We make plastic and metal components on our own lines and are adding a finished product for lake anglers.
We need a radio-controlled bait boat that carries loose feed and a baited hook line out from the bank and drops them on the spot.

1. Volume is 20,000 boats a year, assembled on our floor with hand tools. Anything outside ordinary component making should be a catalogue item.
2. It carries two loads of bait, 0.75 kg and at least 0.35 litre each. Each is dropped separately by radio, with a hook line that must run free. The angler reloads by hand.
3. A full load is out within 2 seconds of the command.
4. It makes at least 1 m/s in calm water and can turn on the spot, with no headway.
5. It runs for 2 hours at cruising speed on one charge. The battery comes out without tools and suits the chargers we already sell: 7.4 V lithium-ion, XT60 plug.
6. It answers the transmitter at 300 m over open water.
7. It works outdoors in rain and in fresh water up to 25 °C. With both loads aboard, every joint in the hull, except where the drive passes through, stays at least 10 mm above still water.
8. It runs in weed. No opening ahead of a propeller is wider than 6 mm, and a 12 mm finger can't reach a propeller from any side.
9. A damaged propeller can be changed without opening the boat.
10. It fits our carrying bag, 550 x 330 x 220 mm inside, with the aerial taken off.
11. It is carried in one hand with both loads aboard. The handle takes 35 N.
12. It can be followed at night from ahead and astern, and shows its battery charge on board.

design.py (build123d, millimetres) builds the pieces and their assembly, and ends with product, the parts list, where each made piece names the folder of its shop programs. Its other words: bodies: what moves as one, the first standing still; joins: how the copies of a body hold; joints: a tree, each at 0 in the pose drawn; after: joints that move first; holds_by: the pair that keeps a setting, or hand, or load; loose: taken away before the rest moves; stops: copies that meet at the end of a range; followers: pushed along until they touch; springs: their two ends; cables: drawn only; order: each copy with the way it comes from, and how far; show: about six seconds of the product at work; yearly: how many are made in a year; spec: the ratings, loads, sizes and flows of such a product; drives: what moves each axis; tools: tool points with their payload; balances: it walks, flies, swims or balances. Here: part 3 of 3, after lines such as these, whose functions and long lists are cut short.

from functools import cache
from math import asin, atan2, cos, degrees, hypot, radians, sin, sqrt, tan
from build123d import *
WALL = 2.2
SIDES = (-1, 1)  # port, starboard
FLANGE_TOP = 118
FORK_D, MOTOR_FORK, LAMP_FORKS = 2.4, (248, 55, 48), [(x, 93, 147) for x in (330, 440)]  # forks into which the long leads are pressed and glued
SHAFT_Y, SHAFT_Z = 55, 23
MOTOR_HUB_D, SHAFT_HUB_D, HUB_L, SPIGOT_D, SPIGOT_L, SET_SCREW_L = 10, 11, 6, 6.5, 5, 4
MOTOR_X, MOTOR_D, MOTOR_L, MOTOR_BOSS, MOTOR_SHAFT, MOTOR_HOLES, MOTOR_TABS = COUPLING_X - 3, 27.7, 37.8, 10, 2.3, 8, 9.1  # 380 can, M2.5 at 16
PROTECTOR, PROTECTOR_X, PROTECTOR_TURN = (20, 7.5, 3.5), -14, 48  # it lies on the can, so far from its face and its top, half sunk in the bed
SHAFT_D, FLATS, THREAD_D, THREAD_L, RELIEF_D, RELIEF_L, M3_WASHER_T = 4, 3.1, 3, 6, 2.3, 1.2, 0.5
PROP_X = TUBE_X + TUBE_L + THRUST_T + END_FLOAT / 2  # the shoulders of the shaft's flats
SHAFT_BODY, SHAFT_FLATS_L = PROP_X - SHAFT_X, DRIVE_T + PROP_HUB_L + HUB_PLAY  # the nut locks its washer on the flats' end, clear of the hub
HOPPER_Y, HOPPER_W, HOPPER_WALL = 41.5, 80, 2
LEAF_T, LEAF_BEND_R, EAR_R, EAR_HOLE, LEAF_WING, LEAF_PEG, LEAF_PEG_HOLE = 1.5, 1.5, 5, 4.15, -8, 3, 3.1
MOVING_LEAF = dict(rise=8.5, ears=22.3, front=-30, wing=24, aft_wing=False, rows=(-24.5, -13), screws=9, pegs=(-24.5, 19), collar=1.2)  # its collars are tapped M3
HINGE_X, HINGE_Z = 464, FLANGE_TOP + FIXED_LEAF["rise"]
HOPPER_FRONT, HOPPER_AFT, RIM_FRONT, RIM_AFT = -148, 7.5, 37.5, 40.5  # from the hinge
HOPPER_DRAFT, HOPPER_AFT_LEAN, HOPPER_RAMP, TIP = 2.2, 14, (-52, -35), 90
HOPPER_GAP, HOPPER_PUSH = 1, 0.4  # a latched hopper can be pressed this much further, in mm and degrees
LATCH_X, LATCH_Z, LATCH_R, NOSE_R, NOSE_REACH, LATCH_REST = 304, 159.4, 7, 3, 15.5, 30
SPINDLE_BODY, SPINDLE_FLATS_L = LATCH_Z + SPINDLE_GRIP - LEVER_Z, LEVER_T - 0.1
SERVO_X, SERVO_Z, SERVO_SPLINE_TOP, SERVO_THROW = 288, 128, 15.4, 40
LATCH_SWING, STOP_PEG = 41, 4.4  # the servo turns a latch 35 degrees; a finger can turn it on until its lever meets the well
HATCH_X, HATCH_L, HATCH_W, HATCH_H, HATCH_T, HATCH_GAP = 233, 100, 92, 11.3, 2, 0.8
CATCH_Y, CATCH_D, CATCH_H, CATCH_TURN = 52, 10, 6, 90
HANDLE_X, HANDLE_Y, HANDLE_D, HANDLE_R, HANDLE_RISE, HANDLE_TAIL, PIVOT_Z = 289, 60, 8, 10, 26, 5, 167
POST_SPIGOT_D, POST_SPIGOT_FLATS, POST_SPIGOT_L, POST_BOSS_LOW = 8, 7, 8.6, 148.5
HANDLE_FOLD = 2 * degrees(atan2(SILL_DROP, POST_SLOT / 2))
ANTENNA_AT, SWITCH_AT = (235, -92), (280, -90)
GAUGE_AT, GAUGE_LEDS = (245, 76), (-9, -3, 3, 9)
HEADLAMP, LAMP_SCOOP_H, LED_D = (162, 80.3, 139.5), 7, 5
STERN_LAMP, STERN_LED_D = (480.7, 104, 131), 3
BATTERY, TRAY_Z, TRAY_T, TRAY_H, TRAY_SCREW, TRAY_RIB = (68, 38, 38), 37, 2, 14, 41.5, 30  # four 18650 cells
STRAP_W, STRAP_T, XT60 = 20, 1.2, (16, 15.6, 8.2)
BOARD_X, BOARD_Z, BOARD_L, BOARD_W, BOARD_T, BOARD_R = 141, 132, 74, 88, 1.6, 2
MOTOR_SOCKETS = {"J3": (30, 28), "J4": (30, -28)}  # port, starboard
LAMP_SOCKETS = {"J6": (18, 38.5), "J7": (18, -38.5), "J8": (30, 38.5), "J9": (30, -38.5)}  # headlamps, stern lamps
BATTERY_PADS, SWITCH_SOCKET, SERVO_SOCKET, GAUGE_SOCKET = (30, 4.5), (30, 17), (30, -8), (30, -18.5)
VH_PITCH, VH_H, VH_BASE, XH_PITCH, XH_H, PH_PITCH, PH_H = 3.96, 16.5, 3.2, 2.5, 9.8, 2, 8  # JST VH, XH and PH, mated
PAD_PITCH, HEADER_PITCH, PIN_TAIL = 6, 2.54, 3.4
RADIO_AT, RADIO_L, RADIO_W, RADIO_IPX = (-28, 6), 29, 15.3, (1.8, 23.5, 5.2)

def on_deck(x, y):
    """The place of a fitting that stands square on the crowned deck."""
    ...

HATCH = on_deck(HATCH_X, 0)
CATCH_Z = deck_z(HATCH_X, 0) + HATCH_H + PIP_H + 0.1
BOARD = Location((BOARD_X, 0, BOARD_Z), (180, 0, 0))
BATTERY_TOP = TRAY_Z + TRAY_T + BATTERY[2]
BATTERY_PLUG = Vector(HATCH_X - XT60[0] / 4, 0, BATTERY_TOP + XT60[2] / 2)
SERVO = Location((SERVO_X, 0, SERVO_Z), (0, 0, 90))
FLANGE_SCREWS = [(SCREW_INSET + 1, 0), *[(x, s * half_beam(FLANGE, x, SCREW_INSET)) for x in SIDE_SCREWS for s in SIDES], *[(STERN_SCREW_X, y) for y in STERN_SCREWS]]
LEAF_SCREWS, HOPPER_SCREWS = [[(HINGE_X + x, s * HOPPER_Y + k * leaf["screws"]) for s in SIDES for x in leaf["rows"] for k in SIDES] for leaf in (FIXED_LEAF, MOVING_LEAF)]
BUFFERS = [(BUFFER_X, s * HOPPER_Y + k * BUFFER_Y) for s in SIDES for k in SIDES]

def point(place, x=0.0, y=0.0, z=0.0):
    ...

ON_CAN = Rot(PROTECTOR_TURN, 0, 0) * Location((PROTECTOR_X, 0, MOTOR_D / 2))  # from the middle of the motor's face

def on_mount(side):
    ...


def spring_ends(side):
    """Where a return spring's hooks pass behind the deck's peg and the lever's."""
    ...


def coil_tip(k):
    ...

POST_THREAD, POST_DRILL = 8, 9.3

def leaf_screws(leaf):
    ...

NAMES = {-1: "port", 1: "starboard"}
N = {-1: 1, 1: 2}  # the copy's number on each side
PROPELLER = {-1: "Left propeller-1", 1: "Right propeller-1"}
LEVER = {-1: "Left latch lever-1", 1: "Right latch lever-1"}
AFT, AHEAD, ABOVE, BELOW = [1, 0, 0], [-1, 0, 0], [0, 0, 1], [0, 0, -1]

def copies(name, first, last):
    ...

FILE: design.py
def of(side, name, each=1):
    """The copies of a piece on one side."""
    return copies(name, (N[side] - 1) * each + 1, N[side] * each)


def sided(side, *names):
    return [f"{name}-{N[side]}" for name in names]


def normal(place, way=1):
    return list((point(place, z=way) - place.position).normalized())


def put(what, way=None, travel=None, **more):
    return {"put": [what] if isinstance(what, str) else what, **({"from": way, "travel": travel} if way else {}), **more}


def made(folder, material, finish, **more):
    return {"folder": folder, "material": material, "finish": finish, **more}


def bought(name, material, finish, grams, **more):
    return {"bought": name, "material": material, "finish": finish, "grams": grams, **more}


def stainless(name):
    return {"bought": name, "material": "stainless steel 304", "finish": "stainless steel"}


def thread(male, d, pitch, a, b):
    return {"male": male, "d": d, "pitch": pitch, "from": list(a), "to": list(b)}


def nut_thread(flats_l):
    return [thread(True, THREAD_D, 0.5, (0, 0, flats_l + RELIEF_L), (0, 0, flats_l + THREAD_L))]


def hub_thread(d, bore_d):
    return [thread(False, THREAD_D, 0.5, (d / 2, 0, HUB_L / 2), (bore_d / 2, 0, HUB_L / 2))]


def cable(d, colour, first_way, last_way, *points):
    """A wire on the boat through these points."""
    p = [Vector(q) for q in points]
    ways = [Vector(first_way), *[(c - b).normalized() + (b - a).normalized() for a, b, c in zip(p, p[1:], p[2:])], Vector(last_way)]
    return {"d": d, "finish": f"{colour} plastic", "through": [["boat", list(q), list(w.normalized())] for q, w in zip(p, ways)]}


def plug_end(at, pitch, height, k):
    """Where a wire leaves its plug on the board; k counts pitches to starboard from the middle."""
    return point(BOARD, at[0], at[1] - k * pitch, BOARD_T + height)


def in_fork(fork, side, across):
    """Three points in line through a wire fork."""
    x, y, z = fork
    return [(x + along, side * y + across, z) for along in (-7, 0, 7)]


# The slack of the leads between hull and deck. With it the deck can stand on edge on the hull's rim, and the battery's plugs come out through the hatch.
MOTOR_LOOP = [(176, 34, 94), (200, 52, 78), (230, 72, 70), (244, 88, 66), (230, 100, 64), (190, 92, 60), (152, 68, 58), (140, 50, 54), (156, 38, 47), (200, 46, 45)]
BOAT_LOOP = [(172, -5, 108), (160, -10, 82), (135, -14, 70), (116, 0, 68), (135, 14, 68), (165, 10, 74), (198, 1, 81)]
PACK_LOOP = [(272, 0, 81), (300, 0, 79), (315, 0, 66), (300, 0, 54), (282, 0, 56)]


def harness():
    wires = []
    for k, colour in ((-1, "red"), (1, "black")):
        pole = Vector(0, 3.6 * k, 0)
        wires.append(cable(3, colour, BELOW, AFT, plug_end(BATTERY_PADS, PAD_PITCH, 0, k / 2), *[Vector(p) + pole + (0, 0, 1.6 * k) for p in BOAT_LOOP], BATTERY_PLUG + pole - (XT60[0] / 2, 0, 0)))
        wires.append(cable(3, colour, AFT, AHEAD, BATTERY_PLUG + pole + (XT60[0], 0, 0), *[Vector(p) + pole for p in PACK_LOOP], pole + (HATCH_X + BATTERY[0] / 2, 0, BATTERY_TOP - BATTERY[2] / 2)))
        a, b = plug_end(SWITCH_SOCKET, PH_PITCH, PH_H, k), point(on_deck(*SWITCH_AT), -2.35 - 2.35 * k, 0, -WALL - 13.9)
        wires.append(cable(1.2, colour, BELOW, normal(on_deck(*SWITCH_AT)), a, (a.X + 12, a.Y - 4, 108), (225, -52 + 2 * k, 106), (b.X - 14, -84 + 2 * k, 116), b))
        for s in SIDES:
            across = -s * k  # red is pin 1 of the port plug and pin 2 of the starboard one, so that the motors turn opposite ways
            a = plug_end(MOTOR_SOCKETS["J3" if s < 0 else "J4"], VH_PITCH, VH_H, across / 2)
            b = Vector(MOTOR_X - MOTOR_L - 5, s * SHAFT_Y + k * MOTOR_TABS, SHAFT_Z)
            lead = [a, *[(x, s * y + across, z - k) for x, y, z in MOTOR_LOOP], *in_fork(MOTOR_FORK, s, across), (270, s * SHAFT_Y + 2 * across, 46)]
            if k > 0:
                wires.append(cable(2, colour, BELOW, AFT, *lead, (290, s * SHAFT_Y + 5, 36), (310, s * SHAFT_Y + 8, 25), b))
            else:  # the red lead runs through the thermal protector
                into, out = [point(on_mount(s) * ON_CAN, -PROTECTOR[0] / 2, y, PROTECTOR[2] / 2) for y in (2, -2)]
                wires.append(cable(2, colour, BELOW, AFT, *lead, (300, s * SHAFT_Y - 6, 41), into - (14, 0, -1), into))
                wires.append(cable(2, colour, AHEAD, AFT, out, out - (18, -2, -1.5), b + (-9, 0, 11), b + (-13, 0, 5.5), b + (-7, 0, 0.3), b))
            a = plug_end(LAMP_SOCKETS["J6" if s < 0 else "J7"], XH_PITCH, XH_H, k / 2)
            b = Vector(HEADLAMP[0] + WALL + 5, s * HEADLAMP[1] + 1.27 * k, HEADLAMP[2])
            wires.append(cable(1, colour, BELOW, AHEAD, a, (a.X + 2, a.Y + 9 * s, 113), (175, s * 68 + k, 119), (183, s * 78 + k, 131), b))
            a = plug_end(LAMP_SOCKETS["J8" if s < 0 else "J9"], XH_PITCH, XH_H, k / 2)
            b = Vector(STERN_LAMP[0] - 5.2, s * STERN_LAMP[1] + 1.27 * k, STERN_LAMP[2])
            wires.append(cable(1, colour, BELOW, AFT, a, (a.X + 10, a.Y + 8 * s, 113), (240, s * 104 + k, 122), (292, s * 104 + k, 134),
                               *[p for fork in LAMP_FORKS for p in in_fork(fork, s, k / 2)], (461, s * 100 + k, 136), b))
        a = plug_end(GAUGE_SOCKET, PH_PITCH, PH_H, k / 2)
        wires.append(cable(1, colour, BELOW, normal(on_deck(*GAUGE_AT)), a, (a.X + 10, a.Y + 4, 110), (215, 56 + k, 118), (240, 74 + k, 133), point(on_deck(*GAUGE_AT), 0, 1.2 * k, -WALL - 3.05)))
    for k, colour in ((-1, "orange"), (0, "red"), (1, "brown")):
        a = plug_end(SERVO_SOCKET, XH_PITCH, XH_H, k)
        wires.append(cable(1.2, colour, BELOW, [0, -1, 0], a, (a.X + 10, a.Y + 8, 104), (225, 34 + 1.4 * k, 100), (272, 36 + 1.4 * k, 103), point(SERVO, 10.1, -1.3 * k, -22.7)))
    a = point(BOARD, RADIO_AT[0] + RADIO_IPX[0], RADIO_AT[1] + RADIO_IPX[1] + 1.5, BOARD_T + RADIO_IPX[2])
    wires.append(cable(1.13, "grey", [0, -1, 0], normal(on_deck(*ANTENNA_AT)), a, (a.X, -42, a.Z), (a.X, -50, a.Z), (140, -66, 124), (190, -86, 124), (228, -91, 128), point(on_deck(*ANTENNA_AT), z=-9)))
    return wires

def hinge_steps(s):
    leaf, top, coil, arbor, pin, clip = sided(s, "Deck leaf", "Hopper leaf", "Hopper spring", "Spring arbor", "Hinge pin", "Hinge clip")
    return [{"group": f"{NAMES[s]} coil", "steps": [put(coil), put(arbor, [0, s, 0], 45)]},
            {"group": f"{NAMES[s]} hinge", "steps": [put(leaf), put(f"@{NAMES[s]} coil", ABOVE, 20), put(top, ABOVE, 20), put(pin, [0, -s, 0], 55), put(clip, AHEAD, 10),
                                                   put(sided(s, "Hopper damper", "Damper rotor"), [0, -s, 0], 10)]}]


def drive_steps(s):
    motor, rotor, capacitor, mount, hub, sleeve, shaft_hub = sided(s, "Motor", "Motor shaft", "Suppression capacitor", "Motor mount", "Motor hub", "Coupling sleeve", "Shaft hub")
    tube, grease, inner, outer = sided(s, "Stern tube", "Tube grease", "Inner bush", "Outer bush")
    inner_seal, outer_seal = of(s, "Shaft seal", 2)
    return [{"group": f"{NAMES[s]} tube", "steps": [put(tube), put(inner_seal, AHEAD, 15), put(inner, AHEAD, 12), put(grease, AFT, 45), put(outer, AFT, 15), put(outer_seal, AFT, 6)]},
            {"group": f"{NAMES[s]} motor", "steps": [put([motor, rotor]), put(capacitor, ABOVE, 20), put(of(s, "Thermal protector"), normal(ON_CAN), 10), put(mount, AFT, 35), put(of(s, "Motor screw", 2), AFT, 25), put(hub, AFT, 25),
                                                   put(of(s, "Motor set screw"), ABOVE, 20), put(sleeve, AFT, 20), put(shaft_hub, AFT, 20)]},
            {"group": f"{NAMES[s]} shaft", "steps": [put(of(s, "Propeller shaft")), put(of(s, "Drive washer"), AFT, 25), put(PROPELLER[s], AFT, 25), put(of(s, "Propeller washer"), AFT, 15),
                                                   put(of(s, "Propeller nut"), AFT, 15), put(of(s, "Thrust washer"), AHEAD, 70)]}]


def hull_steps(s):
    """The shaft goes in with its nut tight. It is pushed home on a feeler of END_FLOAT at the tube's end, and its hub is held against the bush while the set screw is tightened."""
    return [put(f"@{NAMES[s]} tube", AFT, 90), put(f"@{NAMES[s]} motor", ABOVE, 120), put(of(s, "Mount screw", 4), ABOVE, 85),
            put(f"@{NAMES[s]} shaft", AFT, 100), put(of(s, "Shaft set screw"), ABOVE, 100), put(of(s, "Motor bed"), in_place="poured"),
            put(of(s, "Weed guard"), BELOW, 50), put(of(s, "Guard screw", 2), BELOW, 35)]


def both(name):
    return copies(name, 1, 2)


ON_BOARD = [*both("Motor socket"), *copies("Lamp socket", 1, 4), "Switch socket-1", "Gauge socket-1", "Servo socket-1", "Radio module-1"]
MOTOR = "brushed DC motor 380, closed can, 7.4 V, 10400 rpm, 9 A stalled, with 100 nF suppression capacitor"
SERVO_NAME = "hobby servo standard 40 g, plastic gears, 0.4 N m, with potentiometer"
SWITCH = "toggle switch M6, on-off, 2 poles in parallel, 12 A 28 V DC"
DAMPER = "rotary barrel damper 14 x 12, sealed silicone oil, both ways, 0.1 N m at 20 rpm, hexagon socket 6"
SMA = "SMA bulkhead socket with nut, on a coaxial IPX lead"
SEALING_WASHER = "sealing washer M4 x 12, A2 with bonded EPDM face"
BLACK, CARBON = "black plastic", "#2b2b2e plastic"

# Supply rails
#   7.4 V, 20 A: battery, XT60 plug, two 1.5 mm2 wires to J1, 20 A fuse F1, power MOSFET Q14; the main switch on J2 works its gate and is the only hard stop; then
#     port motor, 2.3 A running and 9 A stalled: MOSFET bridge Q2 to Q7, shunt R32, J3, two 0.75 mm2 wires; starboard motor: Q8 to Q13, R34, J4, likewise
#     Going ahead, pin 1 of J3 and J4 is plus. Each red lead ends on its motor's marked terminal and is on J3.1 and J4.2: seen from astern
#     the left-hand port propeller turns anticlockwise, and the right-hand starboard one clockwise.
#     The controller reads both shunts. It holds each motor to 9 A at starts and reversals and to 2.5 A r.m.s. over any minute, and shuts off a bridge
#     that has carried over 4 A for a second until the stick is let go. A thermal protector on each can, in its red lead, opens at 80 C.
#     The cans are bedded in their pods and cooled by the lake, 5.7 K/W: flat out (7.7 W of loss) they settle 44 K above the water.
#     headlamps on J6 and J7, stern lamps on J8 and J9: 220 ohm each, switched by Q1; battery gauge on J10
#   5 V, 2 A: step-down converter U2, for the release servo alone (0.8 A stalled) with its potentiometer on J5, three wires
#   3.3 V, 0.15 A: regulator U3, straight from the 7.4 V rail; controller U1, heading gyro U4, radio module A1 with its coaxial lead to the antenna
product = {
    "name": "RC fishing bait boat with two hoppers",
    "yearly": 20000,
    "pieces": {
        "Hull": made("hull", "ABS", BLACK),
        "Deck": made("deck", "ABS", CARBON),
        "Hatch": made("hatch", "ABS", CARBON),
        "Hatch seal": made("hatch_seal", "foam", "black foam"),
        "Hatch catch": made("catch", "acetal (POM)", BLACK),
        "Handle": made("handle", "stainless steel 304", "chrome"),
        "Handle post": made("handle_post", "zinc", "chrome", threads=[thread(False, 4, 0.7, (0, 0, -POST_SPIGOT_L), (0, 0, POST_THREAD - POST_SPIGOT_L))]),
        "Hopper": made("hopper", "ABS", BLACK),
        "Deck leaf": made("deck_leaf", "stainless steel 304", "stainless steel"),
        "Hopper leaf": made("hopper_leaf", "stainless steel 304", "stainless steel",
                            threads=[thread(False, THREAD_D, 0.5, (x, y, 0), (x, y, LEAF_T + MOVING_LEAF["collar"])) for x, y in leaf_screws(MOVING_LEAF)]),
        "Hinge pin": made("hinge_pin", "stainless steel 304", "stainless steel"),
        "Hopper spring": made("hopper_spring", "stainless spring steel 301", "stainless steel"),
        "Hopper buffer": made("hopper_buffer", "rubber EPDM", "black rubber"),
        "Spring arbor": made("spring_arbor", "acetal (POM)", BLACK),
        "Latch": made("latch", "acetal (POM)", BLACK),
        "Latch spindle": made("latch_spindle", "stainless steel 303", "stainless steel", threads=nut_thread(SPINDLE_FLATS_L)),
        "Left latch lever": made("left_latch_lever", "PA6-GF30", BLACK),
        "Right latch lever": made("right_latch_lever", "PA6-GF30", BLACK),
        "Return spring": made("return_spring", "stainless steel 304", "stainless steel"),
        "Servo cam": made("servo_cam", "PA6-GF30", BLACK),
        "Servo bracket": made("servo_bracket", "ABS", BLACK),
        "Motor mount": made("motor_mount", "PA6-GF30", BLACK),
        "Motor hub": made("motor_hub", "brass C360", "brass", threads=hub_thread(MOTOR_HUB_D, MOTOR_SHAFT)),
        "Shaft hub": made("shaft_hub", "brass C360", "brass", threads=hub_thread(SHAFT_HUB_D, SHAFT_D)),
        "Coupling sleeve": made("coupling_sleeve", "rubber NBR", "black rubber"),
        "Stern tube": made("stern_tube", "brass C360", "brass"),
        "Propeller shaft": made("propeller_shaft", "stainless steel 303", "stainless steel", threads=nut_thread(SHAFT_FLATS_L)),
        "Drive washer": made("drive_washer", "stainless steel 304", "stainless steel"),
        "Left propeller": made("left_propeller", "PA6-GF30", BLACK),
        "Right propeller": made("right_propeller", "PA6-GF30", BLACK),
        "Weed guard": made("weed_guard", "ABS", BLACK),
        "Battery tray": made("battery_tray", "ABS", BLACK),
        "Control board": made("control_board", "FR4", "green"),
        "Board cover": made("board_cover", "ABS", BLACK),
        "Flange seal": bought("closed-cell silicone sponge cord 3 mm, joined to a loop", "silicone foam", "white foam", 3),
        "Drain bung": bought("rubber drain bung with grip, for an 8 mm hole, EPDM", "rubber EPDM", "black rubber", 0.7),
        "Antenna": bought("2.4 GHz whip antenna, SMA, 114 mm", "TPE sheath", BLACK, 9, threads=[thread(False, 6.35, 0.706, (0, 0, 4), (0, 0, 9.5))]),
        "Antenna socket": bought(SMA, "brass", "gold", 3.5, threads=[thread(True, 6.35, 0.706, (0, 0, -WALL), (0, 0, 9))]),
        "Antenna seal": bought("rubber washer 6.1 x 11 x 0.8, EPDM", "rubber EPDM", "black rubber", 0.1),
        "Antenna nut": bought("SMA flange nut 1/4-36", "brass", "gold", 1, threads=[thread(False, 6.35, 0.706, (0, 0, 0), (0, 0, 3.2))]),
        "Main switch": bought(SWITCH, "thermoset plastic", BLACK, 5, threads=[thread(True, 6, 0.75, (0, 0, 0.5), (0, 0, 7.5))]),
        "Main switch lever": bought(SWITCH, "brass", "chrome", 0.7),
        "Switch boot": bought("sealing boot for toggle switch, with M6 x 0.75 nut", "silicone", "black rubber", 1.5, threads=[thread(False, 6, 0.75, (0, 0, 0), (0, 0, 4))]),
        "Battery gauge": bought("battery gauge module 7.4 V 10 mA, four LEDs, potted", "epoxy", "blue plastic", 2),
        "Headlamp": {"bought": "LED 5", "finish": "clear"},
        "Stern lamp": {"bought": "LED 3", "finish": "blue plastic"},
        "Motor": bought(MOTOR, "steel", "zinc steel", 70.2, threads=[thread(False, 2.5, 0.45, (k * MOTOR_HOLES, 0, 0), (k * MOTOR_HOLES, 0, -3)) for k in SIDES]),
        "Motor shaft": bought(MOTOR, "steel", "steel", 0.5),
        "Suppression capacitor": bought("ceramic disc capacitor 100 nF 50 V", "ceramic", "orange plastic", 0.2),
        "Motor bed": bought("heat-conducting two-part polyurethane potting paste, 1.5 W/m K, soft cure, 6 ml", "polyurethane rubber", "grey rubber", 12),
        "Thermal protector": bought("bimetal thermal protector KSD9700, opens at 80 C, resets itself, 10 A", "PBT case", "white plastic", 1.5),
        "Hopper damper": bought(DAMPER, "acetal (POM)", BLACK, 1.6),
        "Damper rotor": bought(DAMPER, "acetal (POM)", BLACK, 0.8),
        "Servo": bought(SERVO_NAME, "pa6, glass-filled", BLACK, 38.8),
        "Servo output": bought(SERVO_NAME, "brass", "brass", 1.2, threads=[thread(False, 3, 0.5, (0, 0, SERVO_SPLINE_TOP), (0, 0, SERVO_SPLINE_TOP - 4.8))]),
        "Inner bush": bought("flanged sintered bush 4 x 8 x 8, flange 10 x 1.5", "sintered bronze SINT-A50, oil-soaked", "bronze, brass-coloured", 2.3),
        "Outer bush": bought("sintered bronze bush 4 x 8 x 8", "sintered bronze SINT-A50, oil-soaked", "bronze, brass-coloured", 2),
        "Tube grease": bought("waterproof calcium sulphonate grease, 0.5 ml", "grease", "#c8a040 plastic", 0.5),
        "Shaft seal": bought("rotary shaft lip seal 4 x 8 x 2, NBR", "rubber NBR", "black rubber", 0.2),
        "Battery": bought("lithium-ion battery pack 7.4 V 5.2 Ah, 4 x 18650, with 20 A protection board and thermistor", "cells in PVC sleeve", "blue plastic", 200),
        "Battery socket": bought("XT60 socket, keyed, 30 A", "nylon", "yellow plastic", 3.5),
        "Battery plug": bought("XT60 plug, keyed, 30 A", "nylon", "yellow plastic", 3.5),
        "Battery strap": bought("hook-and-loop strap 20 x 200", "fabric", "black fabric", 3),
        "Motor socket": bought("JST VH header, 2 ways, 10 A", "nylon", "white plastic", 0.6),
        "Motor plug": bought("JST VH plug, keyed, 2 ways, 10 A", "nylon", "white plastic", 0.7),
        "Switch socket": bought("JST PH header and plug, 3 ways, 2 A", "nylon", "white plastic", 0.3),
        "Gauge socket": bought("JST PH header and plug, 2 ways, 2 A", "nylon", "white plastic", 0.2),
        "Lamp socket": bought("JST XH header and plug, 2 ways, 3 A", "nylon", "white plastic", 0.4),
        "Servo socket": bought("JST XH header and plug, 3 ways, 3 A", "nylon", "white plastic", 0.6),
        "Radio module": bought("2.4 GHz radio module nRF24L01+ with amplifier, 3.3 V, IPX socket", "FR4", BLACK, 3),
        # The O-rings are fitted with silicone grease.
        "Catch O-ring": {"bought": "ORING 5.5x1.5", "material": "rubber EPDM"},
        "Latch O-ring": {"bought": "ORING 4x1.5", "material": "rubber EPDM"},
        **{name: bought("large washer ISO 7093 M3, A2", "stainless steel 304", "stainless steel", 0.35) for name in ("Catch washer", "Lever washer")},
        **{name: stainless("ISO7089 M3") for name in ("Servo washer", "Hopper washer", "Propeller washer")},
        "Post washer": bought(SEALING_WASHER, "stainless steel 304", "stainless steel", 0.8),
        "Post seal": bought(SEALING_WASHER, "rubber EPDM", "black rubber", 0.1),
        "Thrust washer": bought("large nylon washer ISO 7093 M4, 4.3 x 12 x 1", "nylon", "white plastic", 0.1),
        "Handle rivet": stainless("RIVET 3x13"),  # 13 is the grip as set; the shank is 18 long before its second head is formed
        "Hinge clip": stainless("DIN6799 3.2"),
        # The machine screws and set screws come with a nylon locking patch.
        "Post screw": stainless("ISO7045 M4x8"),
        "Hopper screw": stainless("ISO7045 M3x6"),
        "Motor screw": stainless("ISO7045 M2.5x5"),
        "Cam screw": stainless("ISO7045 M3x6"),
        **{name: stainless("ISO4026 M3x4") for name in ("Motor set screw", "Shaft set screw")},
        "Flange screw": {**stainless("TAPPING 2.9x9.5"), "finish": "blackened steel"},
        **{name: stainless("TAPPING 2.9x9.5") for name in ("Catch screw", "Leaf screw", "Servo screw", "Bracket screw", "Mount screw", "Guard screw", "Tray screw", "Board screw", "Cover screw")},
        **{name: stainless("ISO10511 M3") for name in ("Lever nut", "Propeller nut")},
    },
    "bodies": {
        "boat": ["Hull-1", "Deck-1"],
        **{f"{NAMES[s]} propeller": [PROPELLER[s], *sided(s, "Motor shaft", "Motor hub", "Motor set screw", "Coupling sleeve", "Shaft hub", "Shaft set screw", "Propeller shaft", "Drive washer", "Propeller washer", "Propeller nut")] for s in SIDES},
        **{f"{NAMES[s]} hopper": [*sided(s, "Hopper", "Hopper leaf", "Hinge pin", "Hinge clip", "Damper rotor"), *of(s, "Hopper screw", 4), *of(s, "Hopper washer", 4)] for s in SIDES},
        **{f"{NAMES[s]} latch": [LEVER[s], *sided(s, "Latch", "Latch spindle", "Lever washer", "Lever nut")] for s in SIDES},
        **{f"{NAMES[s]} catch": sided(s, "Hatch catch", "Catch washer", "Catch screw") for s in SIDES},
        "cam": ["Servo output-1", "Servo cam-1", "Cam screw-1"],
        "handle": ["Handle-1"],
        "hatch": ["Hatch-1", "Hatch seal-1"],
    },
    "joins": [
        *[[*sided(s, a, b), how] for s in SIDES for a, b, how in (
            ("Inner bush", "Stern tube", "press"), ("Outer bush", "Stern tube", "press"), ("Motor plug", "Motor socket", "press"),
            ("Coupling sleeve", "Motor hub", "press"), ("Coupling sleeve", "Shaft hub", "press"), ("Suppression capacitor", "Motor", "solder"),
            ("Latch", "Latch spindle", "overmould"), ("Hinge pin", "Hopper leaf", "press"), ("Hinge clip", "Hinge pin", "snap"),
            ("Thermal protector", "Motor", "glue"), ("Motor bed", "Motor", "glue"))],
        *[[seal, *of(s, "Stern tube"), "press"] for s in SIDES for seal in of(s, "Shaft seal", 2)],
        *[[part, "Hull-1", "glue"] for part in (*both("Stern tube"), *both("Motor bed"))],
        ["Drain bung-1", "Deck-1", "press"],
        *[[buffer, "Deck-1", "glue"] for buffer in copies("Hopper buffer", 1, len(BUFFERS))],
        *[[lamp, "Deck-1", "glue"] for lamp in (*both("Headlamp"), *both("Stern lamp"), "Battery gauge-1")],
        *[[part, "Control board-1", "solder"] for part in ON_BOARD],
        ["Hatch seal-1", "Hatch-1", "glue"],
        ["Battery plug-1", "Battery socket-1", "press"],  # held by its sprung contacts and pulled out by hand
        ["Battery strap-1", "Battery-1", "tie"],  # the strap closes on itself with hook and loop
        ["Battery strap-1", "Battery tray-1", "tie"],
        ["Battery strap-1", "Battery socket-1", "tie"],
    ],
    "joints": [
        *[{"name": f"{NAMES[s]} propeller", "type": "hinge", "on": "boat", "moves": f"{NAMES[s]} propeller", "at": [PROP_X, s * SHAFT_Y, SHAFT_Z], "axis": [-s, 0, 0]} for s in SIDES],
        {"name": "release", "type": "hinge", "on": "boat", "moves": "cam", "at": [SERVO_X, 0, SERVO_Z], "axis": ABOVE, "range": [-SERVO_THROW, SERVO_THROW]},
        *[{"name": f"{NAMES[s]} latch", "type": "hinge", "on": "boat", "moves": f"{NAMES[s]} latch", "at": [LATCH_X, s * HOPPER_Y, LATCH_Z], "axis": [0, 0, s], "range": [0, LATCH_SWING]} for s in SIDES],
        *[{"name": f"{NAMES[s]} hopper", "type": "hinge", "on": "boat", "moves": f"{NAMES[s]} hopper", "at": [HINGE_X, s * HOPPER_Y, HINGE_Z], "axis": [0, 1, 0], "range": [-HOPPER_PUSH, TIP],
           "after": {"release": -s * SERVO_THROW}, "holds_by": sided(s, "Latch", "Hopper")} for s in SIDES],
        # The rivets are set until the forks nip the handle's legs; the forks are drawn as cast
        {"name": "handle", "type": "hinge", "on": "boat", "moves": "handle", "at": [HANDLE_X, 0, PIVOT_Z], "axis": [0, 1, 0], "range": [0, round(HANDLE_FOLD)], "holds_by": ["Handle post-1", "Handle-1"]},
        *[{"name": f"{NAMES[s]} catch", "type": "hinge", "on": "boat", "moves": f"{NAMES[s]} catch", "at": [HATCH_X, s * CATCH_Y, CATCH_Z], "axis": [0, 0, -s], "range": [0, CATCH_TURN],
           "holds_by": sided(s, "Catch O-ring", "Catch washer")} for s in SIDES],
        # With both catches turned the hatch is free, and is lifted right off; it has no guide
        {"name": "hatch", "type": "slide", "on": "boat", "moves": "hatch", "at": list(HATCH.position), "axis": normal(HATCH), "range": [0, 50], "loose": True, "after": {"port catch": CATCH_TURN, "starboard catch": CATCH_TURN}},
    ],
    "stops": [
        *[{"joint": f"{NAMES[s]} hopper", "at": angle, "between": [*sided(s, "Hopper"), stop]} for s in SIDES for angle, stop in ((-HOPPER_PUSH, "Deck-1"), (TIP, of(s, "Hopper buffer", 2)[0]))],
        *[{"joint": f"{NAMES[s]} catch", "at": angle, "between": [*sided(s, "Hatch catch"), "Deck-1"]} for s in SIDES for angle in (0, CATCH_TURN)],
        *[{"joint": f"{NAMES[s]} latch", "at": angle, "between": [LEVER[s], "Deck-1"]} for s in SIDES for angle in (0, LATCH_SWING)],
        *[{"joint": "handle", "at": angle, "between": ["Handle-1", "Handle post-1"]} for angle in (0, round(HANDLE_FOLD))],
    ],
    "followers": [{"joint": f"{NAMES[s]} latch", "between": [LEVER[s], "Servo cam-1"], "toward": -1} for s in SIDES],
    "springs": [
        *[{"copy": f"Return spring-{N[s]}", "from": ["boat", list(spring_ends(s)[0])], "to": [f"{NAMES[s]} latch", list(spring_ends(s)[1])]} for s in SIDES],
        *[{"copy": f"Hopper spring-{N[s]}", "from": ["boat", list(coil_tip(-1) + (HINGE_X, s * HOPPER_Y, HINGE_Z))],
           "to": [f"{NAMES[s]} hopper", list(coil_tip(1) + (HINGE_X, s * HOPPER_Y, HINGE_Z))]} for s in SIDES],
    ],
    "drives": [
        *[{"joint": f"{NAMES[s]} propeller", "by": sided(s, "Motor", "Motor shaft"), "rated": 0.011, "peak": 0.055, "speed": 10400 * 6} for s in SIDES],
        {"joint": "release", "by": ["Servo-1", "Servo output-1"], "rated": 0.13, "peak": 0.4, "speed": 315},
    ],
    "tools": [{"on": f"Hopper-{N[s]}", "at": [HINGE_X + HOPPER_FRONT / 2, s * HOPPER_Y, FLANGE_TOP + HOPPER_GAP + HOPPER_WALL], "payload_kg": 0.75} for s in SIDES],
    # Empty, it floats 2 degrees down by the bow with 9 of water over the propellers. Astern the seam is 39 above the water with both hoppers brim-full of wet ground bait (0.9 kg).
    # With the rated 1.5 kg it trims 8 degrees and the seam is 18 clear, 14 under way; the well's floor stays dry while a hopper tips to 60 degrees with all its load in it.
    "balances": True,
    "cables": harness(),
    # A bare hinge opens to 104 degrees and its spring is free at 108, so with the coil's play on its arbor it is pinned together all but slack. The hopper is screwed on tipped, and winds the spring when it is first pressed shut.
    # Each damper is pushed onto its pin's head, and its fin drops into the cradle when the hinge is set on the deck.
    # The motors are plugged in while the deck stands on edge on the hull's rim. The battery goes in through the hatch, which is put on last.
    "order": [
        *[step for s in SIDES for step in (*drive_steps(s), *hinge_steps(s))],
        # Each latch is moulded onto its spindle, not pushed on
        *[{"group": f"{NAMES[s]} latch", "steps": [put(of(s, "Latch spindle")), put(of(s, "Latch"), ABOVE, 15)]} for s in SIDES],
        {"group": "handle", "steps": [put("Handle-1"), put(both("Handle post"), BELOW, 20), *[put(of(s, "Handle rivet"), [0, s, 0], 20) for s in SIDES]]},
        {"group": "servo", "steps": [put("Servo bracket-1"), put(["Servo-1", "Servo output-1"], ABOVE, 45), put(copies("Servo washer", 1, 4), ABOVE, 20), put(copies("Servo screw", 1, 4), ABOVE, 25), put("Servo cam-1", ABOVE, 10), put("Cam screw-1", ABOVE, 15)]},
        {"group": "board", "steps": [put("Control board-1"), put(ON_BOARD, BELOW, 10)]},
        {"group": "battery plugs", "steps": [put("Battery socket-1"), put("Battery plug-1", AHEAD, 12)]},
        {"group": "hatch", "steps": [put("Hatch-1"), put("Hatch seal-1", normal(HATCH, -1), 15)]},
        {"group": "deck", "steps": [
            put("Deck-1"), put("@hatch", normal(HATCH), 20),
            put("@handle", ABOVE, 20), *[put(sided(s, "Post seal", "Post washer"), BELOW, 50) for s in SIDES], put(both("Post screw"), BELOW, 55),
            put(both("Hatch catch"), ABOVE, 30), put(both("Catch O-ring"), BELOW, 50), put(both("Catch washer"), BELOW, 50), put(both("Catch screw"), BELOW, 55),
            put("Antenna socket-1", normal(on_deck(*ANTENNA_AT), -1), 60), *[put(part, normal(on_deck(*ANTENNA_AT)), 20) for part in ("Antenna seal-1", "Antenna nut-1")],
            put(["Main switch-1", "Main switch lever-1"], normal(on_deck(*SWITCH_AT), -1), 65), put("Switch boot-1", normal(on_deck(*SWITCH_AT)), 25),
            put("Battery gauge-1", normal(on_deck(*GAUGE_AT), -1), 50),
            put(both("Headlamp"), path=[[12, 0, 0], [0, 0, -45]]), put(both("Stern lamp"), path=[[-12, 0, 0], [0, 0, -35]]), put("Drain bung-1", AFT, 25),
            *[put(f"@{NAMES[s]} hinge", ABOVE, 55) for s in SIDES], put(copies("Leaf screw", 1, len(LEAF_SCREWS)), ABOVE, 55),
            put(copies("Hopper buffer", 1, len(BUFFERS)), ABOVE, 15), put(both("Hopper"), ABOVE, 60),
            *[put(copies(name, 1, len(HOPPER_SCREWS)), ABOVE, 50) for name in ("Hopper washer", "Hopper screw")],
            put(both("Latch O-ring"), ABOVE, 20), *[put(f"@{NAMES[s]} latch", ABOVE, 35) for s in SIDES],
            put(both("Return spring"), BELOW, 45), put(list(LEVER.values()), BELOW, 50), put(both("Lever washer"), BELOW, 45), put(both("Lever nut"), BELOW, 45),
            put("@servo", BELOW, 50), put(both("Bracket screw"), BELOW, 50),
            put("@board", BELOW, 35), put(copies("Board screw", 1, 4), BELOW, 40), put("Board cover-1", BELOW, 35), put(both("Cover screw"), BELOW, 40), put(both("Motor plug"), BELOW, 20)]},
        put("Hull-1"),
        *[step for s in SIDES for step in hull_steps(s)],
        put("Battery tray-1", ABOVE, 85), put(both("Tray screw"), ABOVE, 90),
        put("Battery-1", ABOVE, 85), put("@battery plugs", ABOVE, 40), put("Battery strap-1", in_place="tied"),
        put("Flange seal-1", ABOVE, 10), put("@deck", ABOVE, 30), put(copies("Flange screw", 1, len(FLANGE_SCREWS)), ABOVE, 20),
        put("Antenna-1", normal(on_deck(*ANTENNA_AT)), 15),
    ],
    "show": [
        {"light": True, "seconds": 0.2},
        {"move": {"port propeller": 1080, "starboard propeller": 1080}, "seconds": 1.2, "steady": True},
        {"move": {"release": SERVO_THROW}, "seconds": 0.4},
        {"move": {"port hopper": TIP}, "seconds": 0.6},
        {"move": {"release": 0, "port propeller": 1800, "starboard propeller": 360}, "seconds": 0.9},
        {"move": {"release": -SERVO_THROW}, "seconds": 0.4},
        {"move": {"starboard hopper": TIP}, "seconds": 0.6},
        {"move": {"port propeller": 2880, "starboard propeller": 1440}, "seconds": 1, "steady": True},
        {"move": {"starboard hopper": 0}, "seconds": 0.5},
        {"move": {"release": SERVO_THROW}, "seconds": 0.3},
        {"move": {"port hopper": 0}, "seconds": 0.5},
        {"move": {"release": 0}, "seconds": 0.2},
    ],
    "spec": {
        "size": [500, 296, None],
        "grams": 2150,
        "volts": 7.4, "watts": 18, "run_hours": 2, "use": "outdoor, wet", "rpm": 10400,  # 18 W is the mean at cruising speed; flat out it draws 35 W
        # With 1.5 kg of bait the boat hangs 35 degrees stern down, which presses the handle on its upright stop.
        "loads": [{"on": "Handle-1", "newtons": 40, "way": [-sin(radians(tilt)), 0, cos(radians(tilt))], "at": [HANDLE_X, 0, PIVOT_Z + HANDLE_RISE]} for tilt in (0, 35)],
    },
}
